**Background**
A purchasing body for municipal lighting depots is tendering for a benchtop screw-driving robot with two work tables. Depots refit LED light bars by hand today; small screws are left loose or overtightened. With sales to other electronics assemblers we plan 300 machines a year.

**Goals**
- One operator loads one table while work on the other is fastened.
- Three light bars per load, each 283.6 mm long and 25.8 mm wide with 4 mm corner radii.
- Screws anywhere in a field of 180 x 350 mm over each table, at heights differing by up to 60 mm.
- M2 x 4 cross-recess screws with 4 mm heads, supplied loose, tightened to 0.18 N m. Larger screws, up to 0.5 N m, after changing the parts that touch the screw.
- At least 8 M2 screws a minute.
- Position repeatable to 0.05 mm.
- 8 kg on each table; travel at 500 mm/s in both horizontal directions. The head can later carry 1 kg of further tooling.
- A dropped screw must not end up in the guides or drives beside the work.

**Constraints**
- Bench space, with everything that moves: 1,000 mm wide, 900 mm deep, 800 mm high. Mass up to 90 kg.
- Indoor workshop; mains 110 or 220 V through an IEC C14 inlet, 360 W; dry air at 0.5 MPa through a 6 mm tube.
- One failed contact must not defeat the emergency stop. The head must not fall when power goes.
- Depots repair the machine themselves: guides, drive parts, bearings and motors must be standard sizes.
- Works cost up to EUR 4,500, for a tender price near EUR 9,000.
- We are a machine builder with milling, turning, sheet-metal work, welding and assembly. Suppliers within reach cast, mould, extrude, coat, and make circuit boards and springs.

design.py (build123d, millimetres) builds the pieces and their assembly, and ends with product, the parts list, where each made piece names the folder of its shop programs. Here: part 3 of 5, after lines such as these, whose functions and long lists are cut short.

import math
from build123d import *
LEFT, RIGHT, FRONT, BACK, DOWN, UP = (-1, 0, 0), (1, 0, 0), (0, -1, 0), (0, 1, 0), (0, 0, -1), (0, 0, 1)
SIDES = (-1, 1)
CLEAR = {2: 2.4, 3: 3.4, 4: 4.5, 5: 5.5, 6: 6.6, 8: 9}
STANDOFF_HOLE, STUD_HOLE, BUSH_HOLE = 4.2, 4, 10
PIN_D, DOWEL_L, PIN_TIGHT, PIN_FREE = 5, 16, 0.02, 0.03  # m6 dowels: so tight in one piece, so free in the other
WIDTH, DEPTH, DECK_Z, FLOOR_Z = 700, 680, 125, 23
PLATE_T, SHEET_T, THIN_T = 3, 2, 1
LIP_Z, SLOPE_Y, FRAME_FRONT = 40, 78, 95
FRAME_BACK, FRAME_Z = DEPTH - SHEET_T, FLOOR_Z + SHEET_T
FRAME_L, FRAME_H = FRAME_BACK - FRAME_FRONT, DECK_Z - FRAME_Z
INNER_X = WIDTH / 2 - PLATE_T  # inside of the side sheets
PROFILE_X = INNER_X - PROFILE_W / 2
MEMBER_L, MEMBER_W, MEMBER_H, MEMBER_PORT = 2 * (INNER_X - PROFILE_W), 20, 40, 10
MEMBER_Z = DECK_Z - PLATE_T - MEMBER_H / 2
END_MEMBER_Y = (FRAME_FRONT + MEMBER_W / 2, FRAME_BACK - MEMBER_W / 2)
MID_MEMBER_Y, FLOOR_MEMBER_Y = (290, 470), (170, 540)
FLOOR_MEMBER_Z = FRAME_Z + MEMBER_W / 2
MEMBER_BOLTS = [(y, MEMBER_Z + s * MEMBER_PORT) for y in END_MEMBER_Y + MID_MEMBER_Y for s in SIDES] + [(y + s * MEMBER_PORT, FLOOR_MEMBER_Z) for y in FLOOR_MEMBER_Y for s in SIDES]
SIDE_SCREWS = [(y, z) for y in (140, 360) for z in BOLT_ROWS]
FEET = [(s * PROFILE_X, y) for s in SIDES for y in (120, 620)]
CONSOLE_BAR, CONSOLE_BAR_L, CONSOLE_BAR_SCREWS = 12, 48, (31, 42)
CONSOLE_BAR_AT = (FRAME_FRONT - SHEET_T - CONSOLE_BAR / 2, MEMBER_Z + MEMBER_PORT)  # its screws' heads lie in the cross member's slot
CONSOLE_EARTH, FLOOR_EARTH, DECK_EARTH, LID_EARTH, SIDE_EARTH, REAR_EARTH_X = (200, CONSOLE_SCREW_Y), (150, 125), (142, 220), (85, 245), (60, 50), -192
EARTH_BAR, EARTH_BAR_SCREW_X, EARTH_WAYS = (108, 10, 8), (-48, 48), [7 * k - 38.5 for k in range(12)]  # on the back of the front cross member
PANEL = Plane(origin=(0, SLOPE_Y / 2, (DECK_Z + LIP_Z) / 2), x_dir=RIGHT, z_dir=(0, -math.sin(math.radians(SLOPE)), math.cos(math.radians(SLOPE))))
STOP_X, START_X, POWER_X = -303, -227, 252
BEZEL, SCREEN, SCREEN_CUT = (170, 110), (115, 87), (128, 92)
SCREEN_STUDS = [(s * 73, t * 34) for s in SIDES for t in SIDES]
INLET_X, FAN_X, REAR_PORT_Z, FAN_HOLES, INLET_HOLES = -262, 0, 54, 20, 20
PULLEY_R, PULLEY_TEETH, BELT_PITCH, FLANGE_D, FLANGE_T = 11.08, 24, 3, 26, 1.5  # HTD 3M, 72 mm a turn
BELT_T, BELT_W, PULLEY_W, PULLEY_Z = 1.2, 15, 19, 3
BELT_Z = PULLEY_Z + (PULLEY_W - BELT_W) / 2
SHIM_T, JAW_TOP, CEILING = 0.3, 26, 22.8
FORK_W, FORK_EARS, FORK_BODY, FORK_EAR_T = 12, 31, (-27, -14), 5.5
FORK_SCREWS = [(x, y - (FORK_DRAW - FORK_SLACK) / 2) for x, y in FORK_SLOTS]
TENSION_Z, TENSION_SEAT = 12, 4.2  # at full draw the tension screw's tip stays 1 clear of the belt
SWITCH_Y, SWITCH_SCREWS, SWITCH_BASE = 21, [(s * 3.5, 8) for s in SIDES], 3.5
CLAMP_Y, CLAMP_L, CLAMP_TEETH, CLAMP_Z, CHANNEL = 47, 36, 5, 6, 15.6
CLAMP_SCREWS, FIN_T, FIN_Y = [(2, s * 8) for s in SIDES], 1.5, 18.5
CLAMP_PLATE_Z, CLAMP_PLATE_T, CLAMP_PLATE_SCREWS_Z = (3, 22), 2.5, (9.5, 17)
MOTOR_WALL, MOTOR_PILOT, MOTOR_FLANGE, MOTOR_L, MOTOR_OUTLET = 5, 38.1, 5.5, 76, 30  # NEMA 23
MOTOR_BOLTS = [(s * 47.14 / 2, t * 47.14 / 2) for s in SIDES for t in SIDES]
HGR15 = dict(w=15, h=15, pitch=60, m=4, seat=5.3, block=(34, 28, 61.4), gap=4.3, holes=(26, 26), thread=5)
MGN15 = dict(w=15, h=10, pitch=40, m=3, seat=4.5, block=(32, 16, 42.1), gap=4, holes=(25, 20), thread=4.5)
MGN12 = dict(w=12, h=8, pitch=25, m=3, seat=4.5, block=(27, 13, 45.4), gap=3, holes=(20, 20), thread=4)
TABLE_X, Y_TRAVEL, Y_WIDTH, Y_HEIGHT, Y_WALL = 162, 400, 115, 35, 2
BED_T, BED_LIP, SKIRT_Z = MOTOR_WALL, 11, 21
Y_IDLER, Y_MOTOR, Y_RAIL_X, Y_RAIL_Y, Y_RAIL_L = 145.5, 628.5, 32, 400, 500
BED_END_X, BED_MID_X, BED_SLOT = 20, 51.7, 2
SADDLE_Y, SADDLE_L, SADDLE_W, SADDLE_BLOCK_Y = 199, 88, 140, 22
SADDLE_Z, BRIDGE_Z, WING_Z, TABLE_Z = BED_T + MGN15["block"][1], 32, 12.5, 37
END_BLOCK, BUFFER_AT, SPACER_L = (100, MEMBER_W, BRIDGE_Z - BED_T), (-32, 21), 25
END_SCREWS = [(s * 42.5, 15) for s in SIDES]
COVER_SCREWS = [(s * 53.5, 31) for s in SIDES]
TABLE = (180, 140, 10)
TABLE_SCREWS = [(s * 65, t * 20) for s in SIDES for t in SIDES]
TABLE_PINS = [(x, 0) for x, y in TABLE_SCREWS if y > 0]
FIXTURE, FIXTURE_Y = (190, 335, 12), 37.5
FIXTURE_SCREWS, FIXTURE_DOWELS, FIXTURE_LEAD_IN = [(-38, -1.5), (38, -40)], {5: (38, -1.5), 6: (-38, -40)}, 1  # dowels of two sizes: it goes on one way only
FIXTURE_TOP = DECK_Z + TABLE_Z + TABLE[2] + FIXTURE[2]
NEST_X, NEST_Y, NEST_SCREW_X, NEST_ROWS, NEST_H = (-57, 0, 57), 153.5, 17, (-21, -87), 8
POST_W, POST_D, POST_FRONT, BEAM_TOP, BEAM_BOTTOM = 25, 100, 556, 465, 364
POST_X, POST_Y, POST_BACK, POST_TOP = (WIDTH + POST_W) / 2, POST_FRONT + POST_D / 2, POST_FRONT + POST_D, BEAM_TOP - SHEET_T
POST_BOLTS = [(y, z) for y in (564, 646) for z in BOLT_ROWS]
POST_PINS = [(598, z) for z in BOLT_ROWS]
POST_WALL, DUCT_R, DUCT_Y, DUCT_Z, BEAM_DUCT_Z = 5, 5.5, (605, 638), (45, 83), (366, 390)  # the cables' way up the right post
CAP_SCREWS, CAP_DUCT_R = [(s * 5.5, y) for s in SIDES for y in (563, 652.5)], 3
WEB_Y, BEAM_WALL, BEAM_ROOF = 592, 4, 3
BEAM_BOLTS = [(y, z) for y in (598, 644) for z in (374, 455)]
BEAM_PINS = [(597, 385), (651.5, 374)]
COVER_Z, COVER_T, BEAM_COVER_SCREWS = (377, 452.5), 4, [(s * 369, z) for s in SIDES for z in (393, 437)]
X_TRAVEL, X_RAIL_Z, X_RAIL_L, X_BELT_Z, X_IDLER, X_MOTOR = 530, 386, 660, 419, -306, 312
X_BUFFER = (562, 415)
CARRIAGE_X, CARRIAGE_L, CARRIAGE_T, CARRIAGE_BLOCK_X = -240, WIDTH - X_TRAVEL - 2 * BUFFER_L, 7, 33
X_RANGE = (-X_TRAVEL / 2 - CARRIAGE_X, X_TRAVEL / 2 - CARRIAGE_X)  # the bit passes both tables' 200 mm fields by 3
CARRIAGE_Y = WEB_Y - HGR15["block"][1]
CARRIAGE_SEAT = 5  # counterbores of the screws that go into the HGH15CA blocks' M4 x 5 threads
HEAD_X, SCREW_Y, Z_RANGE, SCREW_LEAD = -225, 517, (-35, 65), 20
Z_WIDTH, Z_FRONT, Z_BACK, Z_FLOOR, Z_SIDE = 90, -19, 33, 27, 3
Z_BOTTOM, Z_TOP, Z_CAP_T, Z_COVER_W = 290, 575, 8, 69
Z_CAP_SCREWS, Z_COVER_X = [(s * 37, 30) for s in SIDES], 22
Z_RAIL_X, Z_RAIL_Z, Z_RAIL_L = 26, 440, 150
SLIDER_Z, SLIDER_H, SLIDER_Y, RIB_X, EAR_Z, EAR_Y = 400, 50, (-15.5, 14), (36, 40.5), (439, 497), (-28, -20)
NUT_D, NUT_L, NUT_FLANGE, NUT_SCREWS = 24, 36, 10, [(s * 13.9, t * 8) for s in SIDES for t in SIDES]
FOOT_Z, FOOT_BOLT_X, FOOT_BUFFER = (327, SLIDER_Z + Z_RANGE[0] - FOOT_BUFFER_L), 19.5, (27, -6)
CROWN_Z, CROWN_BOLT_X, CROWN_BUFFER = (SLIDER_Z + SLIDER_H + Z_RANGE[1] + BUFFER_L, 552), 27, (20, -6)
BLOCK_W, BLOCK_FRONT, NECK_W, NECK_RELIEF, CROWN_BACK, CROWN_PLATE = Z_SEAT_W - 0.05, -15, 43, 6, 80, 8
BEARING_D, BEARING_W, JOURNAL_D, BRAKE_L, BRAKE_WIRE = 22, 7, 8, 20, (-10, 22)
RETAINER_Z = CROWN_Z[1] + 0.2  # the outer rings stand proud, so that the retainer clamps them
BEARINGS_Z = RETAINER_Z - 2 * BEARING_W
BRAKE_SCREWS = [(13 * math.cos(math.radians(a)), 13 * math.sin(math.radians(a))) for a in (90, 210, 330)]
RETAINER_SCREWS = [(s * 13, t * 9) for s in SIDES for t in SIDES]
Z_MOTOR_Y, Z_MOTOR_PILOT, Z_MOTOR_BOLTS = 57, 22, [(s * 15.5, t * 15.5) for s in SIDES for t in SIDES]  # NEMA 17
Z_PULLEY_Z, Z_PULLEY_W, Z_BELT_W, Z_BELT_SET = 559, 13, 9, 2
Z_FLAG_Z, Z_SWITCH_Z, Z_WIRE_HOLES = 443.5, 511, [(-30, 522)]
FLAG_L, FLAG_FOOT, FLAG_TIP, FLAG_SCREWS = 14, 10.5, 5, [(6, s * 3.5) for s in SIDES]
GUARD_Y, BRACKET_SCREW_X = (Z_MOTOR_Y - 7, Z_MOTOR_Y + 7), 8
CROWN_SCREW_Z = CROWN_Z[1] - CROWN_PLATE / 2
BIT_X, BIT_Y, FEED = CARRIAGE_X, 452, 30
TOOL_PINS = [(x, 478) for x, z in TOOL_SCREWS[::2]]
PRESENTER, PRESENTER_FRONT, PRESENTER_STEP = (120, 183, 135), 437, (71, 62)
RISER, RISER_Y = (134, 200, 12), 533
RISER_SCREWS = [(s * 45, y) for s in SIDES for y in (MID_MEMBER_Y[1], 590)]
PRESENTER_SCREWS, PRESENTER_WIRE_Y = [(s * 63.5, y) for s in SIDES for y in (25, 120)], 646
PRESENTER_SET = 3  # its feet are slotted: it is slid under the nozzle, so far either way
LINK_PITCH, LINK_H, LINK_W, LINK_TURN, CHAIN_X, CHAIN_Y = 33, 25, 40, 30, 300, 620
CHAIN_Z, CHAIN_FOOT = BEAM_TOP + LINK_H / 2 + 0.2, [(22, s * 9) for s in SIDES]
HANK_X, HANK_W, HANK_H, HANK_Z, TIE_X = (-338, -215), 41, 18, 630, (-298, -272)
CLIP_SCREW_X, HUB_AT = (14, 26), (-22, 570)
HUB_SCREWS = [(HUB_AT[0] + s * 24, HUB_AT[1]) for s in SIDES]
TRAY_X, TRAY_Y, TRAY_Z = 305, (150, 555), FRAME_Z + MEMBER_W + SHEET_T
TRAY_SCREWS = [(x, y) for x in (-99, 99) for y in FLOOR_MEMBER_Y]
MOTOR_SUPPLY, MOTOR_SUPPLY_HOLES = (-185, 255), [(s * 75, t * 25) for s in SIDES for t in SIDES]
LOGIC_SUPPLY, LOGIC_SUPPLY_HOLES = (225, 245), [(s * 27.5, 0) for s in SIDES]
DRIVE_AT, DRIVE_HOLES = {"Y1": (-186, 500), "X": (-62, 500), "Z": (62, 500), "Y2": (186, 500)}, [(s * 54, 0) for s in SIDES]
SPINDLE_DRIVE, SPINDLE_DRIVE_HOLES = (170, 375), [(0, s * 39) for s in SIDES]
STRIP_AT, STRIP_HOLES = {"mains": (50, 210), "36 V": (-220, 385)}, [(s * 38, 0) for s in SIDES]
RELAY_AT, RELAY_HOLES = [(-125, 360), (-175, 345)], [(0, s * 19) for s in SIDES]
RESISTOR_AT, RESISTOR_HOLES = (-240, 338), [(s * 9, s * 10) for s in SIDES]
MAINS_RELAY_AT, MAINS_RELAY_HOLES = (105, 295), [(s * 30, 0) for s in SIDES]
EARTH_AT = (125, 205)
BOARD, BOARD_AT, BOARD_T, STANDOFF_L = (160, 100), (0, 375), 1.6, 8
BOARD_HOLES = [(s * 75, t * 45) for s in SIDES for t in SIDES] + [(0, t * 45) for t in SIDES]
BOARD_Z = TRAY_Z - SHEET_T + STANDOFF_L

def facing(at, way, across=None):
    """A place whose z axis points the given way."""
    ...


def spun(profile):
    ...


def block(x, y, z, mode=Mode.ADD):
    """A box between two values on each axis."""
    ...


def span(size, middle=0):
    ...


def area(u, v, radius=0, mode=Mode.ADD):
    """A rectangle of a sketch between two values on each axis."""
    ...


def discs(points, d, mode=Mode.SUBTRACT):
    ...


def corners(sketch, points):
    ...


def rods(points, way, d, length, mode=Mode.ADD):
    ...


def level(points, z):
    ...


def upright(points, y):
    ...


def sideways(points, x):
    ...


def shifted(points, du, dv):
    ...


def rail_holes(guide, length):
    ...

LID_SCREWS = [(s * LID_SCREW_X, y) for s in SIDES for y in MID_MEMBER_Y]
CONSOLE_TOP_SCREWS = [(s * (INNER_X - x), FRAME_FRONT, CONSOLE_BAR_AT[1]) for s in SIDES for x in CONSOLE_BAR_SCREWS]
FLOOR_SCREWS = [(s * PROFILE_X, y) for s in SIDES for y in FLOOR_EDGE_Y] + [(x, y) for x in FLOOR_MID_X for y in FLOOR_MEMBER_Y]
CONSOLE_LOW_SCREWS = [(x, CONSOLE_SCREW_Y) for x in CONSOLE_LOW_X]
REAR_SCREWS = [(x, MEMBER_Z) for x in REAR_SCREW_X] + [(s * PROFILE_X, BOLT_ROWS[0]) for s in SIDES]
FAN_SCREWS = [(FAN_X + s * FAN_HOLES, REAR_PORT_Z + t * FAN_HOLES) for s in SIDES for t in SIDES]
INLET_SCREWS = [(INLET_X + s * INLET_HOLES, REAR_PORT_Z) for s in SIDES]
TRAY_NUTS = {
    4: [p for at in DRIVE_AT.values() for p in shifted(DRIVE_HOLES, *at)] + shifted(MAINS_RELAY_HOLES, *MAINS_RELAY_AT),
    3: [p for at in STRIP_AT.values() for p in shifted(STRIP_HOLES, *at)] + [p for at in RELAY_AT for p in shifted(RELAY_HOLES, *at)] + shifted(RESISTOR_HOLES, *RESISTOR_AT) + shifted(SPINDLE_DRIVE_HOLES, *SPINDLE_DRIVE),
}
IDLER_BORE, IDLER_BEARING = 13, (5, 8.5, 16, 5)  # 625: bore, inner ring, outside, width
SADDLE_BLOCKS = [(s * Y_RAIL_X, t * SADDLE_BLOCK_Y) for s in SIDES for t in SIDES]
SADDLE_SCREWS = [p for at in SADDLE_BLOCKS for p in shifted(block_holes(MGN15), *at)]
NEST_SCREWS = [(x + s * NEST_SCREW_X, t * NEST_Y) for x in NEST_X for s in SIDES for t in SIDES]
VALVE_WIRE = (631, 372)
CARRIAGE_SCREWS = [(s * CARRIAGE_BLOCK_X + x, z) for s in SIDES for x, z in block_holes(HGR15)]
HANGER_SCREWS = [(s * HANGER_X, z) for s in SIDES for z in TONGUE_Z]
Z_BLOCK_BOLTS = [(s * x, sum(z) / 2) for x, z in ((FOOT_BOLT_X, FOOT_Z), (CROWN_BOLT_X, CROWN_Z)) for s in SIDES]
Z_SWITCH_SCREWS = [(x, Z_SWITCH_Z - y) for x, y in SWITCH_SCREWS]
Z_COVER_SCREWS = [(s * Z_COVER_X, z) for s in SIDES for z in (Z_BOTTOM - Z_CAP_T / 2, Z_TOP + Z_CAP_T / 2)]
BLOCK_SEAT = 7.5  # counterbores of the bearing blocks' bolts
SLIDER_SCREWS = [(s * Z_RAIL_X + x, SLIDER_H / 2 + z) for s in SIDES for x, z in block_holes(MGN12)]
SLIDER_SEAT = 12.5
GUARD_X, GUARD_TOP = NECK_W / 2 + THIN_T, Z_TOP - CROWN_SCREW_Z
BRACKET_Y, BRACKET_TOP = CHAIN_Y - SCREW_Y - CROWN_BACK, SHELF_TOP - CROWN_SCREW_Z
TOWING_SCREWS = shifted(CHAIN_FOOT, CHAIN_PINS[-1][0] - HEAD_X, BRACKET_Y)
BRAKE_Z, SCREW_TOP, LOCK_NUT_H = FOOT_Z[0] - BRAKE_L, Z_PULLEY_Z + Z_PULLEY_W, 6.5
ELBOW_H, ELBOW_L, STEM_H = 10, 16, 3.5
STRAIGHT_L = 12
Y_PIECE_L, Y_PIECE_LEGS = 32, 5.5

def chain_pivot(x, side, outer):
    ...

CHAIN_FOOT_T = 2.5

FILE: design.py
def make_chain_end(outer):
    """Its foot reaches toward +x."""
    base = -LINK_H / 2 - 0.2
    y0, y1 = (LINK_W / 2 - 2, LINK_W / 2) if outer else (LINK_W / 2 - 4.5, LINK_W / 2 - 2.2)
    with BuildPart() as end:
        for s in SIDES:
            with BuildSketch(Plane.XZ.offset(-s * y0)):
                Circle(LINK_H / 2)
                Polygon((0, -LINK_H / 2), (30, -LINK_H / 2), (30, -5), (10, LINK_H / 2), (0, LINK_H / 2), align=None)
            extrude(amount=y1 - y0, dir=(0, s, 0))
            chain_pivot(0, s, outer)
        block((14, 30), span(2 * y1), (base, base + CHAIN_FOOT_T))
        for y in (-12, -4, 4, 12):
            block((30, 35), span(4, y), (base, base + CHAIN_FOOT_T))
        rods(level(CHAIN_FOOT, base), UP, CLEAR[4], CHAIN_FOOT_T, Mode.SUBTRACT)
    return end.part


def make_cable_tie():
    """Round the hank of motor leads."""
    with BuildPart() as tie:
        with BuildSketch(Plane.YZ):
            RectangleRounded(HANK_W + 7, HANK_H + 7, 3.5)
            RectangleRounded(HANK_W + 5, HANK_H + 5, 2.5, mode=Mode.SUBTRACT)
        extrude(amount=1.25, both=True)
    return tie.part


def make_tube_tie():
    """Drawn tight round the cylinder's two tubes."""
    with BuildPart() as tie:
        with BuildSketch():
            SlotOverall(13.8, 7.8)
            SlotOverall(11.8, 5.8, mode=Mode.SUBTRACT)
            area(span(3.5), (2.9, 5.2))
        extrude(amount=1.25, both=True)
    return tie.part


# ---------------------------------------------------------------- bought screw presenter; origin under the middle of its front

PRESENTER_SIDE_T, PRESENTER_FEET, PICK_Y = 2, 2, BIT_Y - PRESENTER_FRONT
PRESENTER_SIDE_SCREWS, PRESENTER_THREAD = [(y, 20) for y in (50, 150)], 8
HOPPER_Y = (PRESENTER_STEP[0] + 16, PRESENTER[1] - 34)


def presenter_outline():
    (w, d, h), (step_y, step_z) = PRESENTER, PRESENTER_STEP
    with BuildSketch() as outline:
        Polygon((0, 0), (d, 0), (d, h), (step_y, h), (step_y, step_z), (0, step_z), align=None)
        fillet(corners(outline, [(step_y, h)]), 7)
        fillet(corners(outline, [(0, step_z), (d, h)]), 2)
    return outline.sketch


def make_presenter_case():
    (w, d, h), (step_y, step_z) = PRESENTER, PRESENTER_STEP
    inside = span(w - 2 * PRESENTER_SIDE_T)
    with BuildPart() as case:
        extrude(Plane.YZ * presenter_outline(), inside[1], both=True)
        block(span(w - 12), HOPPER_Y, (h - 55, h), Mode.SUBTRACT)  # hopper
        block(inside, HOPPER_Y, (h - 2, h), Mode.SUBTRACT)
        block(span(70), (0, 32), (step_z - 4, step_z), Mode.SUBTRACT)
        block(span(28), (0, 1.5), (step_z - 28, step_z), Mode.SUBTRACT)
        block(span(15), (step_y, HOPPER_Y[0]), (step_z + 1, step_z + 13), Mode.SUBTRACT)  # the rail comes out here
        for s in SIDES:
            rods(sideways(PRESENTER_SIDE_SCREWS, s * inside[1]), (-s, 0, 0), 3, PRESENTER_THREAD, Mode.SUBTRACT)
        with Locations(*[facing((x, 0, 14), FRONT) for x in (-26, 0, 26)]):
            add(spun([(0, 0), (4.2, 0), (3.4, 1.6), (0, 2.2)]))
    return case.part


def make_presenter_side(side):
    x = PRESENTER[0] / 2
    with BuildPart() as plate:
        extrude(Plane.YZ.offset(side * x) * presenter_outline(), PRESENTER_SIDE_T, dir=(-side, 0, 0))
        rods(sideways(PRESENTER_SIDE_SCREWS, side * x), (-side, 0, 0), CLEAR[3], PRESENTER_SIDE_T, Mode.SUBTRACT)
        for _, y in PRESENTER_SCREWS[:2]:
            block((side * (x - PRESENTER_SIDE_T), side * (x + 7)), span(30, y), (-PRESENTER_FEET, 0))
            with BuildSketch(), Locations((side * PRESENTER_SCREWS[-1][0], y)):
                SlotCenterToCenter(2 * PRESENTER_SET, CLEAR[3], rotation=90)
            extrude(amount=-PRESENTER_FEET, mode=Mode.SUBTRACT)
    return plate.part


def make_presenter_lid():
    with BuildPart() as lid:
        block(span(PRESENTER[0] - 2 * PRESENTER_SIDE_T), HOPPER_Y, (PRESENTER[2] - 2, PRESENTER[2]))
        rods([(-38, sum(HOPPER_Y) / 2, PRESENTER[2])], DOWN, 15, 2, Mode.SUBTRACT)
    return lid.part


def make_presenter_knob():
    with BuildPart() as knob:
        block((29, 48), span(12, PRESENTER[1] - 18), (PRESENTER[2], PRESENTER[2] + 1.5))
        rods([(43, PRESENTER[1] - 18, PRESENTER[2])], UP, 7, 4)
    return knob.part


def make_presenter_display():
    with BuildPart() as display:
        with BuildSketch(Plane.XZ.offset(-PRESENTER_STEP[0])):
            area((6, 49), (88, 122), 2)
        extrude(amount=1.2)
        block((12, 43), (PRESENTER_STEP[0] - 0.6, 0), (104, 119), Mode.SUBTRACT)
        rods([(x, PRESENTER_STEP[0], 96) for x in (14, 25, 41)], FRONT, 6.5, 2.2)
        rods([(33, PRESENTER_STEP[0], 96)], FRONT, 3.5, 1.8)
    return display.part


def make_presenter_escapement():
    """Rail, hold-down bracket, indexing disc and pick plate."""
    step_y, step_z = PRESENTER_STEP
    with BuildPart() as escapement:
        block(span(68), (0, 31), (step_z - 4, step_z - 1))
        block(span(38), (0, 31), (step_z - 1, step_z + 3))
        block(span(27), (0, 1.5), (step_z - 27, step_z - 4))
        block(span(9), (0, 6), (step_z - 14, step_z - 1), Mode.SUBTRACT)
        rods([(0, PICK_Y + 5, step_z + 3)], UP, 20, 1)
        rods([(0, PICK_Y, step_z + 4)], DOWN, 2.2, 7, Mode.SUBTRACT)  # the screw hangs here
        block((-4, 6), (28, step_y), (step_z + 1, step_z + 6))
        block((6, 17), (30, step_y), (step_z, step_z + 8))
        block((12, 28), (step_y - 3, step_y), (step_z, step_z + 24))
        rods([(22, step_y - 3, step_z + 19)], FRONT, 6, 2)
        rods([(s * 21 - 1, 27, step_z - 1) for s in SIDES] + [(24, 55, step_z)], UP, 5.5, 2)
        block((15, 27), (50, 60), (step_z, step_z + 1))
        rods([(s * 9, 0, step_z - 21) for s in SIDES], FRONT, 5.5, 2)
        rods([(s * 9, 0, step_z - 10) for s in SIDES], BACK, 3, 1.5, Mode.SUBTRACT)
    return escapement.part


def make_presenter_sensor():
    with BuildPart() as sensor:
        block(span(8), span(9), (0, 7))
    return sensor.part


# ---------------------------------------------------------------- bought electrics

def make_bezel():
    with BuildPart() as bezel:
        with BuildSketch():
            RectangleRounded(*BEZEL, 5)
            Rectangle(*SCREEN, mode=Mode.SUBTRACT)
        extrude(amount=1.2)
        rods(level(SCREEN_STUDS, 0), DOWN, 3, 7)
    return bezel.part


SCREEN_D = 22


def make_screen():
    with BuildPart() as screen:
        with BuildSketch():
            RectangleRounded(SCREEN_CUT[0] - 2, SCREEN_CUT[1] - 2, 2)
        extrude(amount=-SCREEN_D)
        block(span(SCREEN[0]), span(SCREEN[1]), (0, 0.5))
    return screen.part

def make_button_collar():
    with BuildPart() as collar:
        add(spun([(0, -14), (11, -14), (11, 0), (14.5, 0), (14.5, 9), (13.5, 11), (12.3, 11), (12.3, 6), (0, 6)]))
    return collar.part


def make_stop_mushroom():
    with BuildPart() as mushroom:
        add(spun([(0, 6), (12.3, 6), (12.3, 19), (19.5, 20), (19.5, 26), (18, 28), (10, 29.5), (0, 30)]))
    return mushroom.part


def make_start_cap():
    with BuildPart() as cap:
        add(spun([(0, 6), (12.3, 6), (12.3, 11.5), (11.5, 12), (0, 11.6)]))
    return cap.part


CONTACT_D = 48


def make_contact_block():
    """With its mounting nut, behind the panel."""
    with BuildPart() as contacts:
        rods([(0, 0, -SHEET_T)], DOWN, 29, 14)
        block(span(30), span(28), (-CONTACT_D, -16))
        rods([(0, 0, 0)], DOWN, 22, 15, Mode.SUBTRACT)
    return contacts.part


POWER_D = 28


def make_power_switch():
    with BuildPart() as switch:
        block(span(18), span(18), (0, 6))
        rods([(0, 0, 0)], DOWN, 16, POWER_D)
        block(span(14), span(14), (3, 6), Mode.SUBTRACT)
    return switch.part


def make_power_cap():
    with BuildPart() as cap:
        block(span(14), span(14), (3, 8))
    return cap.part


def make_inlet():
    """IEC C14 with fuse and filter; flange on z = 0"""
    with BuildPart() as inlet:
        with BuildSketch():
            RectangleRounded(48, 36, 4)
            discs([(s * INLET_HOLES, 0) for s in SIDES], CLEAR[3])
        extrude(amount=3)
        with BuildSketch():
            RectangleRounded(28, 32, 2)
        extrude(amount=-45)
        block(span(24.5), (-3, 13.5), (-14, 3), Mode.SUBTRACT)
        for x, y in ((-7, 3), (7, 3), (0, 7)):
            block(span(2, x), span(4, y), (-14, 0))
    return inlet.part


FAN_T = 15


def make_fan():
    with BuildPart() as fan:
        with BuildSketch():
            RectangleRounded(50, 50, 4)
            Circle(23.5, mode=Mode.SUBTRACT)
            Circle(12)
            with PolarLocations(17.5, 7):
                Rectangle(13.5, 4, rotation=20)
            discs([(s * FAN_HOLES, t * FAN_HOLES) for s in SIDES for t in SIDES], 3)
        extrude(amount=FAN_T)
    return fan.part


def make_supply(length, width, holes, m):
    """Enclosed supply, terminals at its +x end"""
    with BuildPart() as supply:
        block(span(length), span(width), (0, 30))
        block((length / 2 - 14, length / 2), span(width - 2), (18, 30), Mode.SUBTRACT)
        rods([(length / 2 - 7, 9.5 * k, 18) for k in range(-3, 4)], UP, 7, 2)
        with Locations((-10, 0, 30)), GridLocations(8, 0, length // 12, 1):
            Box(3, width - 30, 2, mode=Mode.SUBTRACT)
        rods(level(holes, 0), UP, m, 5, Mode.SUBTRACT)
    return supply.part


DRIVE_FOOT, DRIVE_PLUG_Z = 3, 13
DRIVE_PLUGS = {"power": (-26, -1), "signal": (5, -1), "motor": (-8, 1), "encoder": (20, 1)}  # along the drive, and which side
STEPPER_DRIVE, BLDC_DRIVE = (116, 70, 27), (86, 55, 21)


def make_drive(size, pitch, m):
    """With its keyed plugs"""
    length, width, height = size
    with BuildPart() as drive:
        block(span(length), span(width), (0, DRIVE_FOOT))
        block(span(length - 20), span(width), (0, height))
        rods([(s * pitch, 0, 0) for s in SIDES], UP, CLEAR[m], DRIVE_FOOT, Mode.SUBTRACT)
        for x, side in DRIVE_PLUGS.values():
            block(span(14 if x < 0 and side < 0 else 22, x), (0, side * (width / 2 + 10)), span(12, DRIVE_PLUG_Z))
    return drive.part


STRIP_WAYS = [10 * k - 25 for k in range(6)]


def make_terminal_strip():
    with BuildPart() as strip:
        block(span(84), span(22), (0, DRIVE_FOOT))
        block(span(62), span(22), (0, 16))
        for x in STRIP_WAYS:
            block(span(8, x), span(22), (9, 16), Mode.SUBTRACT)
        rods([(x, s * 5, 9) for x in STRIP_WAYS for s in SIDES], UP, 6.5, 2.5)
        rods(level(STRIP_HOLES, 0), UP, CLEAR[3], DRIVE_FOOT, Mode.SUBTRACT)
    return strip.part


def make_relay():
    with BuildPart() as relay:
        block(span(22), span(46), (0, DRIVE_FOOT))
        block(span(36), span(28), (0, 26))
        rods(level(RELAY_HOLES, 0), UP, CLEAR[3], DRIVE_FOOT, Mode.SUBTRACT)
    return relay.part


MAINS_RELAY = (50, 34, 30)


def make_mains_relay():
    with BuildPart() as relay:
        block(span(68), span(20), (0, DRIVE_FOOT))
        Box(*MAINS_RELAY, align=(Align.CENTER, Align.CENTER, Align.MIN))
        rods(level(MAINS_RELAY_HOLES, 0), UP, CLEAR[4], DRIVE_FOOT, Mode.SUBTRACT)
    return relay.part


RESISTOR_L = 28


def make_resistor():
    """In an aluminium case"""
    with BuildPart() as resistor:
        block(span(RESISTOR_L), span(28), (0, DRIVE_FOOT))
        block(span(RESISTOR_L), span(13), (0, 14))
        rods(level(RESISTOR_HOLES, 0), UP, CLEAR[3], DRIVE_FOOT, Mode.SUBTRACT)
    return resistor.part


def make_earth_bar():
    """One hole and one clamp screw for each lead. Origin in the middle of the face that it is screwed on by"""
    length, depth, height = EARTH_BAR
    with BuildPart() as bar:
        block(span(length), (0, depth), span(height))
        rods([(x, depth / 2, height / 2) for x in EARTH_WAYS], UP, 5.5, 3)
        rods([(x, depth, 0) for x in EARTH_WAYS], FRONT, 4, depth - 1, Mode.SUBTRACT)
        rods([(x, 0, 0) for x in EARTH_BAR_SCREW_X], BACK, CLEAR[4], depth, Mode.SUBTRACT)
    return bar.part


LUG_T, LUG_L, WASHER_T = 0.8, 16, 0.5


def make_earth_lug():
    with BuildPart() as lug:
        rods([(0, 0, 0)], UP, 8, LUG_T)
        block((-9, 0), span(4), (0, LUG_T))
        rods([(-LUG_L, 0, 2)], RIGHT, 4, 8)
        Hole(2.15)
    return lug.part


def make_cable_bush(length):
    """Its flange lies on z = 0"""
    with BuildPart() as bush:
        add(spun([(3.5, -length), (BUSH_HOLE / 2, -length), (BUSH_HOLE / 2, 0), (6.5, 0), (6.5, 1.5), (3.5, 1.5)]))
    return bush.part


def make_grommet():
    half = [(BUSH_HOLE / 2, PLATE_T / 2), (6.5, PLATE_T / 2), (6, PLATE_T), (2.2, PLATE_T)]
    with BuildPart() as grommet:
        add(spun(half + [(r, -z) for r, z in half[::-1]]))
    return grommet.part


def make_duct_grommet(h, radius, depth):
    """Lines a window of the cables' way up the right post"""
    w = DUCT_Y[1] - DUCT_Y[0]
    with BuildPart() as grommet:
        for grown, length in ((0, -depth), (2, 1.5)):
            with BuildSketch():
                RectangleRounded(w + 2 * grown, h + 2 * grown, radius + grown)
                RectangleRounded(w - 2.4, h - 2.4, radius - 1.2, mode=Mode.SUBTRACT)
            extrude(amount=length)
    return grommet.part


HUB_T = 14


def make_sensor_hub():
    """Four keyed sockets for the head's switches and brake"""
    with BuildPart() as hub:
        block(span(56), span(18), (0, DRIVE_FOOT))
        block(span(40), span(18), (0, HUB_T))
        rods([(s * 24, 0, 0) for s in SIDES], UP, CLEAR[3], DRIVE_FOOT, Mode.SUBTRACT)
        rods([(10 * k - 15, -9, HUB_T / 2) for k in range(4)], FRONT, 8, 4)
    return hub.part


# ---------------------------------------------------------------- assembly, in the order of fitting

PLACES, BODIES, JOINS, JOINTS, COUPLES, STOPS, SPRINGS, DRIVES, CABLES = {}, {"frame": []}, [], [], [], [], [], [], []


class Bench:
    """A list of assembly steps, and the frame and body that its pieces go to."""

    def __init__(self, steps, frame=Location(), body="frame"):
        self.steps, self.frame, self.body = steps, frame, body

    def at(self, frame=Location(), body=None):
        return Bench(self.steps, self.frame * frame, body or self.body)

    def point(self, p):
        return [round(v, 3) for v in (self.frame * Pos(*p)).position]

    def way(self, way):
        return [round(v, 4) for v in (self.frame * Pos(*way)).position - self.frame.position]

    def copy(self, piece, place=Location(), body=None):
        PLACES.setdefault(piece, []).append(self.frame * place)
        BODIES.setdefault(body or self.body, []).append(name := f"{piece}-{len(PLACES[piece])}")
        return name

    def step(self, names, way=UP, travel=40):
        self.steps.append({"put": names, "from": self.way(way), "travel": travel} if self.steps else {"put": names})
        return list(names)

    def put(self, piece, place=Location(), way=UP, travel=40, body=None):
        return self.step([self.copy(piece, place, body)], way, travel)[0]

    def put_all(self, piece, places, way=UP, travel=40, body=None):
        return self.step([self.copy(piece, place, body) for place in places], way, travel)

    def put_unit(self, parts, place=Location(), way=UP, travel=40):
        """The parts of one bought unit, each as (piece, body)."""
        return self.step([self.copy(piece, place, body) for piece, body in parts], way, travel)

    def put_in_place(self, piece, place, how, body=None):
        self.steps.append({"put": [name := self.copy(piece, place, body)], "in_place": how})
        return name

    def stand(self, piece, points, way, travel=20, body=None):
        """Copies that stand on a face which looks the given way."""
        return self.put_all(piece, [facing(p, way) for p in points], way, travel, body)

    def screws(self, size, points, way, body=None):
        kind, thread = size.split()
        return self.stand(f"{kind} screw {thread}", points, way, int(thread.split("x")[1]) + 3, body)

    def aside(self, name):
        self.steps.append({"group": name, "steps": []})
        bench = Bench(self.steps[-1]["steps"], self.frame, self.body)
        bench.name = "@" + name
        return bench

    def bring(self, group, way, travel):
        self.step([group.name], way, travel)

    def joint(self, name, kind, on, moves, at, axis, **more):
        JOINTS.append({"name": name, "type": kind, "on": on, "moves": moves, "at": self.point(at), "axis": self.way(axis), **more})

    def fitting(self, piece, at, way, outlet=None, parts=()):
        """A push-in fitting with its collar and other parts; an elbow if the tube leaves another way. Gives the tube's end."""
        place = facing(at, way, outlet)
        mouth = place * (facing((ELBOW_L, 0, ELBOW_H), RIGHT) if outlet else Pos(0, 0, STRAIGHT_L))
        self.step([self.copy(piece, place), self.copy(piece + " collar", mouth), *(self.copy(f"{piece} {part}", place) for part in parts)], way, 12)
        return self.at(mouth).end()

    def end(self):
        return self.body, self.point((0, 0, 3)), self.way(UP)


def join(names, to, how):
    JOINS.extend([name, to, how] for name in names)


def stop(joint, ends, mover, buffers):
    STOPS.extend({"joint": joint, "at": at, "between": [mover, buffer]} for at, buffer in zip(ends, buffers))


def fit_guide(bench, piece, guide, length, rails, runners, screw, body):
    """Rails along y on z = 0; their blocks are run on from the end afterwards."""
    bench.put_all(f"{piece} rail", [Pos(x, y) for x, y in rails])
    bench.screws(screw, [(x, y + dy, guide["h"] - guide["seat"]) for x, y in rails for dy in rail_holes(guide, length)], UP)
    for y in sorted({y for x, y in runners}, reverse=True):
        bench.put_all(f"{piece} block", [Pos(*p) for p in runners if p[1] == y], FRONT, y - rails[0][1] + length / 2 + guide["block"][2], body)


def fit_belt_drive(bench, axis, belt_piece, centres, leads):
    """Motor, pulley, idler, belt and home switch on their wall. Gives what the carriage's clamp is coupled to."""
    rotor, wheel = f"{axis} rotor", f"{axis} idler"
    shaft = bench.at(Pos(0, centres))
    motor = shaft.step([shaft.copy("Motor", Pos(0, 0, -MOTOR_WALL) * Rot(0, 0, leads)), shaft.copy("Motor rotor", Pos(0, 0, -MOTOR_WALL), rotor)], DOWN, 100)
    shaft.screws("Cap M4x10", level(MOTOR_BOLTS, -MOTOR_WALL - MOTOR_FLANGE), DOWN)
    pulley = shaft.put("Pulley", Pos(0, 0, PULLEY_Z), body=rotor)
    shaft.screws("Set M4x5", [(0, 8.5, PULLEY_Z + PULLEY_W / 2)], BACK, rotor)
    fork = bench.aside(f"{axis} tensioner")
    jaws = fork.put("Idler fork")
    roller = fork.aside(f"{axis} idler")
    idler, inner = roller.put("Idler", Pos(0, 0, PULLEY_Z), body=wheel), []
    for z, way in ((0, DOWN), (PULLEY_W - IDLER_BEARING[3], UP)):
        if z:
            roller.put("Idler spacer", Pos(0, 0, PULLEY_Z + IDLER_BEARING[3]))
        rings = roller.put_unit([("Idler bearing inner", None), ("Idler bearing outer", wheel)], Pos(0, 0, PULLEY_Z + z), way)
        join(rings[1:], idler, "press")
        inner.append(rings[0])
    fork.bring(roller, BACK, 40)
    fork.put_all("Shim", [Pos(0, 0, z) for z in (PULLEY_Z - SHIM_T, PULLEY_Z + PULLEY_W)], BACK, 25)
    join([jaws, *inner], fork.put("Idler pin"), "press")
    bench.bring(fork, UP, 50)
    bench.screws("Cap M4x10", level(FORK_SCREWS, FORK_EAR_T), UP)
    bench.put("Home switch", Pos(0, SWITCH_Y))
    bench.screws("Button M3x8", level(shifted(SWITCH_SCREWS, 0, SWITCH_Y), SWITCH_BASE), UP)
    belt = bench.put_in_place(belt_piece, Pos(0, 0, BELT_Z), "threaded")  # it is set to 35 N a run, 70 N on the motor's shaft, which bears 75
    shaft.joint(f"{axis} motor", "hinge", "frame", rotor, (0, 0, 0), UP)
    bench.joint(f"{axis} idler", "hinge", "frame", wheel, (0, 0, PULLEY_Z + PULLEY_W / 2), UP)
    COUPLES.append({"follows": f"{axis} idler", "drive": f"{axis} motor", "between": [idler, pulley], "belt": belt})
    DRIVES.append({"joint": axis, "by": motor, "rated": 75, "peak": 105, "speed": 500})  # 0.85 N m at 420 rpm and 1.2 N m at rest, on a pitch radius of 11.46
    return pulley, belt


def fit_clamp(bench, axis, pulley, belt):
    """Closed on the belt's ends before the rails are in the driver's way."""
    clamp, back = bench.put("Belt clamp", Pos(0, CLAMP_Y, CLAMP_Z)), PULLEY_R + BELT_T
    bench.put("Clamp plate", facing((back, CLAMP_Y, 0), RIGHT, BACK), RIGHT, 10)
    bench.screws("Flat M3x12", [(back + CLAMP_PLATE_T, CLAMP_Y, z) for z in CLAMP_PLATE_SCREWS_Z], RIGHT)
    COUPLES.append({"follows": f"{axis} motor", "drive": axis, "between": [clamp, pulley], "belt": belt})


def fit_dowels(bench, piece, host, points, way, travel=20):
    """Each stands on its point, at its deeper end."""
    join(bench.stand(piece, points, way, travel), host, "press")


def fit_nuts(bench, sheet, m, points, way):
    join(bench.stand(f"Clinch nut M{m}", points, way, 6), sheet, "press")


def fit_earth(bench, sheet, at, way, lead, thickness=SHEET_T):
    """A stud of its own in a sheet, with lug, toothed washer and nut on the inner face."""
    point = bench.at(facing(at, way, -Vector(lead)))
    join([point.put("Earth stud", Pos(0, 0, -thickness), DOWN, 12)], sheet, "press")
    point.put("Earth lug", travel=10)
    point.stand("Toothed washer", [(0, 0, LUG_T)], UP, 10)
    point.stand("Nut M4", [(0, 0, LUG_T + WASHER_T)], UP, 10)


def fit_console(shop):
    console = shop.aside("console")
    sheet = console.put("Console")
    fit_nuts(console, sheet, 4, level(CONSOLE_LOW_SCREWS, FRAME_Z + SHEET_T), UP)
    fit_earth(console, sheet, (*CONSOLE_EARTH, FRAME_Z + SHEET_T), UP, BACK)
    for s in SIDES:
        console.put("Console bar", Pos(s * INNER_X, *CONSOLE_BAR_AT) * Rot(0, 90 - 90 * s, 0), (s, 0, 0), CONSOLE_BAR_L + 5)
    console.screws("Button M3x8", CONSOLE_TOP_SCREWS, BACK)
    panel = console.at(Location(PANEL))
    panel.put_unit([("Screen bezel", None), ("Screen", None)])
    panel.stand("Nut M3", level(SCREEN_STUDS, -SHEET_T), DOWN, 8)
    for x, name, cap in ((STOP_X, "Stop", "Stop mushroom"), (START_X, "Start", "Start cap")):
        panel.put_unit([(f"{name} collar", None), (cap, None)], Pos(x, 0))
        panel.put(f"{name} contacts", Pos(x, 0), DOWN, 15)
    panel.put_unit([("Power switch", None), ("Power cap", None)], Pos(POWER_X, 0))
    panel.stand("Power switch nut", [(POWER_X, 0, -SHEET_T)], DOWN, 30)
    shop.bring(console, FRONT, 120)
    shop.screws("Button M4x8", level(CONSOLE_LOW_SCREWS, FLOOR_Z), DOWN)


def fit_electrics(shop):
    tray = shop.aside("electrics").at(Pos(0, 0, TRAY_Z))
    plate = tray.put("Electrical plate", Pos(0, 0, -SHEET_T))
    join(tray.put_all("Standoff", [Pos(*p, -SHEET_T) for p in shifted(BOARD_HOLES, *BOARD_AT)], DOWN, 15), plate, "press")
    for m, points in TRAY_NUTS.items():
        fit_nuts(tray, plate, m, level(points, -SHEET_T), DOWN)
    fit_earth(tray, plate, (*EARTH_AT, 0), UP, LEFT)
    tray.put("Motor supply", Pos(*MOTOR_SUPPLY))
    tray.screws("Button M4x6", level(shifted(MOTOR_SUPPLY_HOLES, *MOTOR_SUPPLY), -SHEET_T), DOWN)
    tray.put("Logic supply", Pos(*LOGIC_SUPPLY) * Rot(0, 0, 180))
    tray.screws("Button M3x6", level(shifted(LOGIC_SUPPLY_HOLES, *LOGIC_SUPPLY), -SHEET_T), DOWN)
    tray.put_all("Stepper drive", [Pos(*at) for at in DRIVE_AT.values()])
    tray.put("Mains relay", Pos(*MAINS_RELAY_AT))
    tray.screws("Button M4x8", level(TRAY_NUTS[4], DRIVE_FOOT), UP)
    tray.put("Spindle drive", Pos(*SPINDLE_DRIVE) * Rot(0, 0, -90))
    tray.put_all("Terminal strip", [Pos(*at) for at in STRIP_AT.values()])
    tray.put_all("Stop relay", [Pos(*at) for at in RELAY_AT])
    tray.put("Charging resistor", Pos(*RESISTOR_AT))
    tray.screws("Button M3x8", level(TRAY_NUTS[3], DRIVE_FOOT), UP)
    tray.put("Controller", Pos(*BOARD_AT, BOARD_Z - TRAY_Z))
    tray.screws("Button M3x6", level(shifted(BOARD_HOLES, *BOARD_AT), BOARD_Z + BOARD_T - TRAY_Z), UP)
    shop.steps.append({"put": ["@electrics"], "path": [[0, 0, 3.5], [0, -TRAY_Y[1], 0]]})
    shop.screws("Button M4x10", level(TRAY_SCREWS, TRAY_Z), UP)


DECK_SIDES = [(-1, "left", Pos(0, 0, DECK_Z) * Rot(0, 180, 0)), (1, "right", Pos(0, 0, DECK_Z - PLATE_T))]


def fit_base(shop):
    shop.put("Left side profile", Pos(-PROFILE_X, FRAME_FRONT, FRAME_Z))
    members = [shop.put(f"{name} cross member", Pos(0, y, MEMBER_Z), RIGHT) for name, y in zip(("Front", "Rear"), END_MEMBER_Y)]
    shop.put_all("Middle cross member", [Pos(0, y, MEMBER_Z) for y in MID_MEMBER_Y], RIGHT)
    shop.put_all("Floor member", [Pos(0, y, FLOOR_MEMBER_Z) * Rot(90, 0, 0) for y in FLOOR_MEMBER_Y], RIGHT)
    shop.screws("Cap M5x30", sideways(MEMBER_BOLTS, 5.5 - INNER_X), LEFT)
    profile = shop.put("Right side profile", Pos(PROFILE_X, FRAME_FRONT, FRAME_Z), RIGHT)
    shop.screws("Cap M5x30", sideways(MEMBER_BOLTS, INNER_X - 5.5), RIGHT)
    for member, y in zip(members, END_MEMBER_Y):
        fit_dowels(shop, "Dowel", member, [(s * TABLE_X, y, DECK_Z + BED_T - 0.5 - DOWEL_L) for s in SIDES], UP)
    bar = shop.at(Pos(0, FRAME_FRONT + MEMBER_W, MEMBER_Z))
    bar.put("Earth bar", way=BACK)
    bar.stand("Toothed washer", [(x, EARTH_BAR[1], 0) for x in EARTH_BAR_SCREW_X], BACK, 10)
    bar.screws("Cap M4x20", [(x, EARTH_BAR[1] + WASHER_T, 0) for x in EARTH_BAR_SCREW_X], BACK)
    floor = shop.aside("floor")
    fit_earth(floor, floor.put("Floor", Pos(0, 0, FLOOR_Z)), (*FLOOR_EARTH, FRAME_Z), UP, LEFT)
    shop.bring(floor, DOWN, 40)
    shop.screws("Button M4x10", level(FLOOR_SCREWS, FLOOR_Z), DOWN)
    shop.stand("Foot", level(FEET, FLOOR_Z), DOWN)
    fit_electrics(shop)
    fit_console(shop)
    for s, name, x in zip(SIDES, ("Left", "Right"), (-WIDTH / 2, INNER_X)):
        side = shop.aside(f"{name.lower()} side sheet")
        fit_earth(side, side.put(f"{name} side sheet", facing((x, 0, 0), RIGHT, BACK)), (s * INNER_X, *SIDE_EARTH), (-s, 0, 0), UP, PLATE_T)
        shop.bring(side, (s, 0, 0), 40)
        shop.screws("Flat M4x10", sideways(SIDE_SCREWS + [CONSOLE_BAR_AT], s * WIDTH / 2), (s, 0, 0))
    join([shop.put("Duct grommet", facing((MEMBER_L / 2, sum(DUCT_Y) / 2, sum(DUCT_Z) / 2), LEFT, BACK), LEFT, 30)], profile, "press")
    for s, name, place in DECK_SIDES:
        deck = shop.aside(f"{name} deck half")
        half = deck.put("Deck half", place)
        join(deck.stand("Cable bush", [(s * TABLE_X, Y_IDLER + SWITCH_Y, DECK_Z - PLATE_T)], DOWN), half, "press")
        fit_earth(deck, half, (s * DECK_EARTH[0], DECK_EARTH[1], DECK_Z - PLATE_T), DOWN, (-s, 0, 0), PLATE_T)
        shop.bring(deck, UP, 40)


def close_base(shop):
    """Once the leads of tables, bridge and head are plugged in."""
    for s, name, place in DECK_SIDES:
        deck = shop.aside(f"{name} lid")
        lid = deck.put("Deck lid", place)
        fit_nuts(deck, lid, 4, [(s * x, y, DECK_Z - PLATE_T) for x, y in RISER_SCREWS[-1:]], DOWN)
        fit_earth(deck, lid, (s * LID_EARTH[0], LID_EARTH[1], DECK_Z - PLATE_T), DOWN, FRONT, PLATE_T)
        shop.steps.append({"put": [deck.name], "path": [[0, 0, 11], [0, FRAME_L + 10, 0]]})
    shop.screws("Button M4x10", level(LID_SCREWS, DECK_Z), UP)
    shop.put("Grommet", Pos(0, PRESENTER_WIRE_Y, DECK_Z - PLATE_T / 2))
    rear = shop.aside("rear panel")
    fit_earth(rear, rear.put("Rear panel", Pos(0, DEPTH) * Rot(90, 0, 0)), (REAR_EARTH_X, FRAME_BACK, REAR_PORT_Z), FRONT, LEFT)
    rear.put("Mains inlet", Pos(INLET_X, DEPTH, REAR_PORT_Z) * Rot(-90, 0, 0), BACK, 60)
    rear.screws("Button M3x8", upright(INLET_SCREWS, DEPTH + 3), BACK)
    rear.stand("Nut M3", upright(INLET_SCREWS, FRAME_BACK), FRONT, 8)
    rear.put("Fan", Pos(FAN_X, FRAME_BACK, REAR_PORT_Z) * Rot(90, 0, 0), FRONT)
    rear.screws("Button M3x8", upright(FAN_SCREWS, DEPTH), BACK)
    shop.bring(rear, BACK, 60)
    shop.screws("Button M4x10", upright(REAR_SCREWS, DEPTH), BACK)


def fit_y_axis(shop, axis, side, table):
    deck = shop.at(Pos(side * TABLE_X, 0, DECK_Z))
    module = deck.aside(f"{axis} module")
    module.put("Y bed", Pos(0, FRAME_FRONT))
    drive = module.at(Pos(0, Y_IDLER, BED_T))
    fit_clamp(drive.at(body=table), axis, *fit_belt_drive(drive, axis, "Y belt", Y_MOTOR - Y_IDLER, 0))
    fit_guide(module.at(Pos(0, 0, BED_T)), "Y", MGN15, Y_RAIL_L, [(s * Y_RAIL_X, Y_RAIL_Y) for s in SIDES], shifted(SADDLE_BLOCKS, 0, SADDLE_Y), "Cap M3x10", table)
    saddle = module.put("Saddle", Pos(0, SADDLE_Y), UP, 50, table)
    drive.screws("Flat M3x12", level(shifted(CLAMP_SCREWS, 0, CLAMP_Y), BRIDGE_Z - BED_T), UP, table)
    module.screws("Cap M3x10", level(shifted(SADDLE_SCREWS, 0, SADDLE_Y), BRIDGE_Z - 4.5), UP, table)
    deck.bring(module, UP, 120)
    deck.screws("Cap M4x16", [(s * BED_MID_X, y, BED_T) for s in SIDES for y in MID_MEMBER_Y], UP)
    buffers, ends = [], [deck.at(Pos(0, y, BED_T) * Rot(0, 0, turn)) for y, turn in zip(END_MEMBER_Y, (0, 180))]
    for end, name, spacer in zip(ends, ("front", "rear"), (SPACER_L, 0)):
        unit = end.aside(f"{axis} {name} end")
        unit.put("End block")
        if spacer:
            unit.stand("Buffer spacer", upright([BUFFER_AT], END_BLOCK[1] / 2), BACK)
        buffers += unit.stand("Buffer", upright([BUFFER_AT], END_BLOCK[1] / 2 + spacer), BACK)
        end.bring(unit, UP, 50)
        end.screws("Cap M5x40", [(s * BED_END_X, 0, END_BLOCK[2] - 6) for s in SIDES], UP)
    ends[0].screws("Cap M4x30", [(0, TENSION_SEAT - END_BLOCK[1] / 2, TENSION_Z)], FRONT)
    deck.put("Y cover", Pos(0, FRAME_FRONT))
    for end in ends:
        face = end.at(Pos(0, -END_BLOCK[1] / 2, -BED_T))
        face.put("Y end plate", Rot(90, 0, 0), FRONT)
        face.screws("Button M4x10", upright(END_SCREWS, -SHEET_T), FRONT)
        face.screws("Button M3x8", upright(COVER_SCREWS, -SHEET_T), FRONT)
    top = deck.at(Pos(0, SADDLE_Y, TABLE_Z), table)
    fit_dowels(top, "Dowel", saddle, level(TABLE_PINS, 6 - DOWEL_L), UP)
    plate = top.put("Table")
    top.screws("Cap M5x14", level(TABLE_SCREWS, TABLE[2] - 5.5), UP)
    for piece, (x, y) in zip(("Dowel", "Large dowel"), FIXTURE_DOWELS.values()):
        fit_dowels(top, piece, plate, [(x, y + FIXTURE_Y, 0)], UP)
    deck.joint(axis, "slide", "frame", table, (0, SADDLE_Y, SADDLE_Z), BACK, range=[0, Y_TRAVEL])
    stop(axis, (0, Y_TRAVEL), saddle, buffers)


def fit_fixture(shop, side, table):
    nest = shop.at(Pos(side * TABLE_X, SADDLE_Y + FIXTURE_Y, FIXTURE_TOP - FIXTURE[2]), table)
    nest.put("Fixture")
    nest.screws("Cap M5x14", level(FIXTURE_SCREWS, FIXTURE[2] - 6), UP)
    nest.put_all("Locating block", [Pos(x, t * NEST_Y, FIXTURE[2]) * Rot(0, 0, 90 + 90 * t) for x in NEST_X for t in SIDES])
    nest.screws("Cap M5x14", level(NEST_SCREWS, FIXTURE[2] + NEST_H - 4.5), UP)


PRESENTER_Z = DECK_Z + RISER[2] + PRESENTER_FEET


def fit_presenter(shop):
    shop.put("Presenter plate", Pos(0, RISER_Y, DECK_Z))
    seats = level(RISER_SCREWS, DECK_Z + RISER[2] - 5)
    shop.screws("Cap M4x16", seats[::2], UP)
    shop.steps.append({"put": [shop.copy("Cap screw M4x12", Pos(*p)) for p in seats[1::2]], "path": [[0, 0, 20], [0, 120, 0]]})  # from behind, under the beam
    unit = shop.at(Pos(0, PRESENTER_FRONT, PRESENTER_Z))
    parts = [unit.copy(f"Presenter {part}") for part in ("case", "left side", "right side", "lid", "knob", "display", "escapement")]
    unit.step(parts + [unit.copy("Presenter sensor", Pos(s * 24.5, 9, PRESENTER_STEP[1] - 1)) for s in SIDES])
    join([parts[5]], parts[0], "glue")  # a self-adhesive key foil
    for s in SIDES:
        unit.screws("Cap M3x8", sideways(PRESENTER_SIDE_SCREWS, s * PRESENTER[0] / 2), (s, 0, 0))
    unit.screws("Cap M3x8", level(PRESENTER_SCREWS, 0), UP)


def fit_bridge(shop):
    bridge = shop.aside("bridge")
    beam = bridge.put("Beam", Pos(0, WEB_Y, BEAM_BOTTOM))
    for s in SIDES:
        fit_dowels(bridge, "Dowel", beam, sideways(BEAM_PINS, s * (WIDTH / 2 - 10)), (s, 0, 0))
    web = lambda x, z: bridge.at(facing((x, WEB_Y, z), FRONT, DOWN))
    rider = web(X_IDLER - X_RANGE[0], X_BELT_Z).at(body="carriage")
    fit_clamp(rider, "X", *fit_belt_drive(web(X_IDLER, X_BELT_Z), "X", "X belt", X_MOTOR - X_IDLER, 0))
    fit_guide(web(0, X_RAIL_Z), "X", HGR15, X_RAIL_L, [(0, 0)], [(0, CARRIAGE_X + s * CARRIAGE_BLOCK_X) for s in SIDES], "Cap M4x16", "carriage")
    carriage = bridge.put("X carriage", Pos(CARRIAGE_X, CARRIAGE_Y, X_RAIL_Z), FRONT, 60, "carriage")
    rider.screws("Cap M3x16", level(shifted(CLAMP_SCREWS, 0, CLAMP_Y), HGR15["block"][1] + CARRIAGE_T - 3.5), UP)
    bridge.screws("Cap M4x6", upright(shifted(CARRIAGE_SCREWS, CARRIAGE_X, X_RAIL_Z), CARRIAGE_Y - CARRIAGE_T + CARRIAGE_SEAT), FRONT, "carriage")
    buffers, columns, outside = [], [], WIDTH / 2 + POST_W
    for s, name in zip(SIDES, ("Left", "Right")):
        leg = bridge.aside(f"{name.lower()} post")
        columns.append(column := leg.put(f"{name} post", Pos(s * POST_X, POST_Y)))
        if s > 0:
            join(leg.stand("Long cable bush", sideways([VALVE_WIRE], outside), RIGHT), column, "press")
        buffers += leg.stand("Buffer", sideways([X_BUFFER], s * WIDTH / 2), (-s, 0, 0))
        cap = leg.put(f"{name} post cap", Pos(s * POST_X, POST_Y, POST_TOP))
        leg.screws("Button M3x8", level(shifted(CAP_SCREWS, s * POST_X, 0), BEAM_TOP), UP)
        if s > 0:
            join([leg.put("Cap grommet", facing((POST_X, sum(DUCT_Y) / 2, BEAM_TOP), UP, BACK))], cap, "press")
        bridge.bring(leg, (s, 0, 0), 40)
        bridge.screws("Cap M6x30", sideways(BEAM_BOLTS, s * (outside - 6.5)), (s, 0, 0))
    bridge.screws("Cap M4x30", [(-WIDTH / 2 - POST_WALL, WEB_Y - TENSION_Z, X_BELT_Z)], LEFT)
    bridge.put("Beam cover", Pos(0, POST_FRONT, COVER_Z[0]), FRONT)
    bridge.screws("Button M3x10", upright(BEAM_COVER_SCREWS, POST_FRONT - COVER_T), FRONT)
    shop.bring(bridge, UP, 270)
    for s, column in zip(SIDES, columns):
        fit_dowels(shop, "Long dowel", column, sideways(POST_PINS, s * (outside - 40)), (s, 0, 0), 45)
        shop.screws("Cap M6x40", sideways(POST_BOLTS, s * (outside - 6.5)), (s, 0, 0))
    shop.joint("X", "slide", "frame", "carriage", (CARRIAGE_X, CARRIAGE_Y, X_RAIL_Z), RIGHT, range=list(X_RANGE))
    stop("X", X_RANGE, carriage, buffers)

def fit_z_axis(shop):
    axis = shop.at(Pos(HEAD_X, SCREW_Y), "carriage")
    unit = axis.aside("Z axis")
    housing = unit.put("Z housing", Pos(0, 0, Z_BOTTOM))
    join(unit.stand("Long cable bush", upright(Z_WIRE_HOLES, Z_BACK), BACK), housing, "press")
    wall = unit.at(facing((0, Z_FLOOR, 0), FRONT, RIGHT))
    fit_guide(wall, "Z", MGN12, Z_RAIL_L, [(s * Z_RAIL_X, Z_RAIL_Z) for s in SIDES], [(s * Z_RAIL_X, SLIDER_Z + SLIDER_H / 2) for s in SIDES], "Cap M3x8", "head")
    wall.put("Home switch", Pos(0, Z_SWITCH_Z) * Rot(0, 0, 180))
    wall.screws("Button M3x8", level(Z_SWITCH_SCREWS, SWITCH_BASE), UP)
    drive = unit.aside("Z drive")
    screw, nut = drive.step([drive.copy("Ball screw", Pos(0, 0, BRAKE_Z), "ball screw"), drive.copy("Ball nut", Pos(0, 0, SLIDER_Z), "head")])
    slider = drive.put("Z slider", Pos(0, 0, SLIDER_Z), UP, 180, "head")
    drive.screws("Cap M4x16", level(NUT_SCREWS, SLIDER_Z - NUT_FLANGE), DOWN, "head")
    fit_dowels(drive.at(body="head"), "Short dowel", slider, upright(TOOL_PINS, EAR_Y[1]), FRONT)
    drive.put("Z flag", facing((0, SLIDER_Y[1], Z_FLAG_Z), FRONT, RIGHT), BACK, body="head")
    drive.screws("Button M3x6", upright(shifted(FLAG_SCREWS, 0, Z_FLAG_Z), SLIDER_Y[1] + THIN_T), BACK, "head")
    inner, outer = drive.put_unit([("Foot bearing inner", "ball screw"), ("Foot bearing outer", None)], Pos(0, 0, FOOT_Z[1] - BEARING_W), DOWN)
    join([inner], screw, "press")
    join([outer], drive.put("Z foot block", Pos(0, 0, FOOT_Z[0]), DOWN), "press")
    buffers = drive.stand("Long buffer", level([FOOT_BUFFER], FOOT_Z[1]), UP, 10)
    disc = drive.put_unit([("Brake", None), ("Brake disc", "ball screw")], Pos(0, 0, BRAKE_Z), DOWN)[1]
    join([disc], screw, "press")
    drive.screws("Cap M3x25", level(BRAKE_SCREWS, BRAKE_Z), DOWN)
    crown = drive.put("Z head block", Pos(0, 0, CROWN_Z[0]), UP, 50)
    buffers += drive.stand("Buffer", level([CROWN_BUFFER], CROWN_Z[0]), DOWN, 10)
    for z in (BEARINGS_Z, BEARINGS_Z + BEARING_W):
        inner, outer = drive.put_unit([("Thrust bearing inner", "ball screw"), ("Thrust bearing outer", None)], Pos(0, 0, z))
        join([inner], screw, "press")
        join([outer], crown, "press")
    drive.put("Lock nut", Pos(0, 0, RETAINER_Z), body="ball screw")
    drive.put("Bearing retainer", Pos(0, 0, RETAINER_Z))
    drive.screws("Button M3x8", level(RETAINER_SCREWS, RETAINER_Z + SHEET_T), UP)
    unit.bring(drive, FRONT, 110)
    unit.screws("Cap M4x40", upright(Z_BLOCK_BOLTS, BLOCK_FRONT + BLOCK_SEAT), FRONT)
    unit.screws("Cap M3x20", upright(shifted(SLIDER_SCREWS, 0, SLIDER_Z), SLIDER_Y[0] + SLIDER_SEAT), FRONT, "head")
    motor = unit.put_unit([("Z motor", None), ("Z motor rotor", "Z rotor")], Pos(0, Z_MOTOR_Y, CROWN_Z[1] - CROWN_PLATE), DOWN)
    unit.screws("Cap M3x12", level(shifted(Z_MOTOR_BOLTS, 0, Z_MOTOR_Y), CROWN_Z[1]), UP)
    pulleys = [unit.put("Z motor pulley", Pos(0, Z_MOTOR_Y, Z_PULLEY_Z), body="Z rotor"), unit.put("Z screw pulley", Pos(0, 0, Z_PULLEY_Z) * Rot(0, 0, 180), body="ball screw")]
    unit.screws("Set M4x5", [(0, Z_MOTOR_Y + 7, Z_PULLEY_Z + Z_PULLEY_W / 2)], BACK, "Z rotor")
    unit.screws("Set M4x5", [(0, -7.5, Z_PULLEY_Z + Z_PULLEY_W / 2)], FRONT, "ball screw")
    belt = unit.put_in_place("Z belt", Pos(0, 0, Z_PULLEY_Z + (Z_PULLEY_W - Z_BELT_W) / 2), "wound")  # it is endless, and goes on together with its two pulleys
    unit.put("Belt guard", Pos(0, 0, CROWN_SCREW_Z))
    for s in SIDES:
        unit.screws("Button M3x6", [(s * GUARD_X, y, CROWN_SCREW_Z) for y in GUARD_Y], (s, 0, 0))
    shelf = unit.at(Pos(0, CROWN_BACK, CROWN_SCREW_Z)).aside("chain bracket")
    bracket = shelf.put("Chain bracket")
    fit_nuts(shelf, bracket, 4, level(TOWING_SCREWS, BRACKET_TOP - SHEET_T), DOWN)
    fit_nuts(shelf, bracket, 3, upright(shifted(HUB_SCREWS, 0, -CROWN_SCREW_Z), 0), FRONT)
    unit.bring(shelf, BACK, 40)
    unit.screws("Button M4x8", [(s * BRACKET_SCREW_X, CROWN_BACK + SHEET_T, CROWN_SCREW_Z) for s in SIDES], BACK)
    unit.put("Sensor hub", facing((HUB_AT[0], CROWN_BACK + SHEET_T, HUB_AT[1]), BACK, LEFT), BACK)
    unit.screws("Button M3x8", upright(HUB_SCREWS, CROWN_BACK + SHEET_T + DRIVE_FOOT), BACK)
    for z, way, outer_z in ((Z_TOP, UP, Z_TOP + Z_CAP_T), (Z_BOTTOM - Z_CAP_T, DOWN, Z_BOTTOM - Z_CAP_T)):
        unit.put("Z cap", Pos(0, 0, z), way)
        unit.screws("Button M3x16", level(Z_CAP_SCREWS, outer_z), way)
    axis.bring(unit, UP, 200)
    axis.screws("Flat M4x16", upright(HANGER_SCREWS, Z_FLOOR), FRONT)
    axis.put("Z cover", Pos(0, Z_FRONT + SHEET_T, Z_BOTTOM) * Rot(90, 0, 0), FRONT)
    axis.screws("Button M3x8", upright(Z_COVER_SCREWS, Z_FRONT), FRONT)
    axis.joint("Z", "slide", "carriage", "head", (0, SLIDER_Y[1], SLIDER_Z + SLIDER_H / 2), UP, range=list(Z_RANGE))
    axis.joint("ball screw", "hinge", "carriage", "ball screw", (0, 0, BEARINGS_Z + BEARING_W), UP)
    axis.joint("Z motor", "hinge", "carriage", "Z rotor", (0, Z_MOTOR_Y, Z_PULLEY_Z), UP)
    COUPLES.append({"follows": "ball screw", "drive": "Z", "ratio": -360 / SCREW_LEAD, "between": [screw, nut], "unit": True})
    COUPLES.append({"follows": "Z motor", "drive": "ball screw", "between": pulleys, "belt": belt})
    DRIVES.append({"joint": "Z", "by": motor, "rated": 85, "peak": 170, "speed": 800, "brake": True})  # 0.3 N m up to 400 mm/s and 0.6 N m at rest, on a lead of 20, at 90%; at 800 mm/s 40 N are left
    stop("Z", Z_RANGE, slider, buffers)


REED_Z = 497


def y_piece(bench, place, way):
    """Gives its three tube ends."""
    mouths = [place] + [place * facing((s * Y_PIECE_LEGS, 0, -Y_PIECE_L), DOWN) for s in SIDES]
    bench.step([bench.copy("Y piece", place), bench.copy("Y piece collar", mouths[0]), *(bench.copy("Y piece small collar", m) for m in mouths[1:])], way, 20)
    return [bench.at(m).end() for m in mouths]
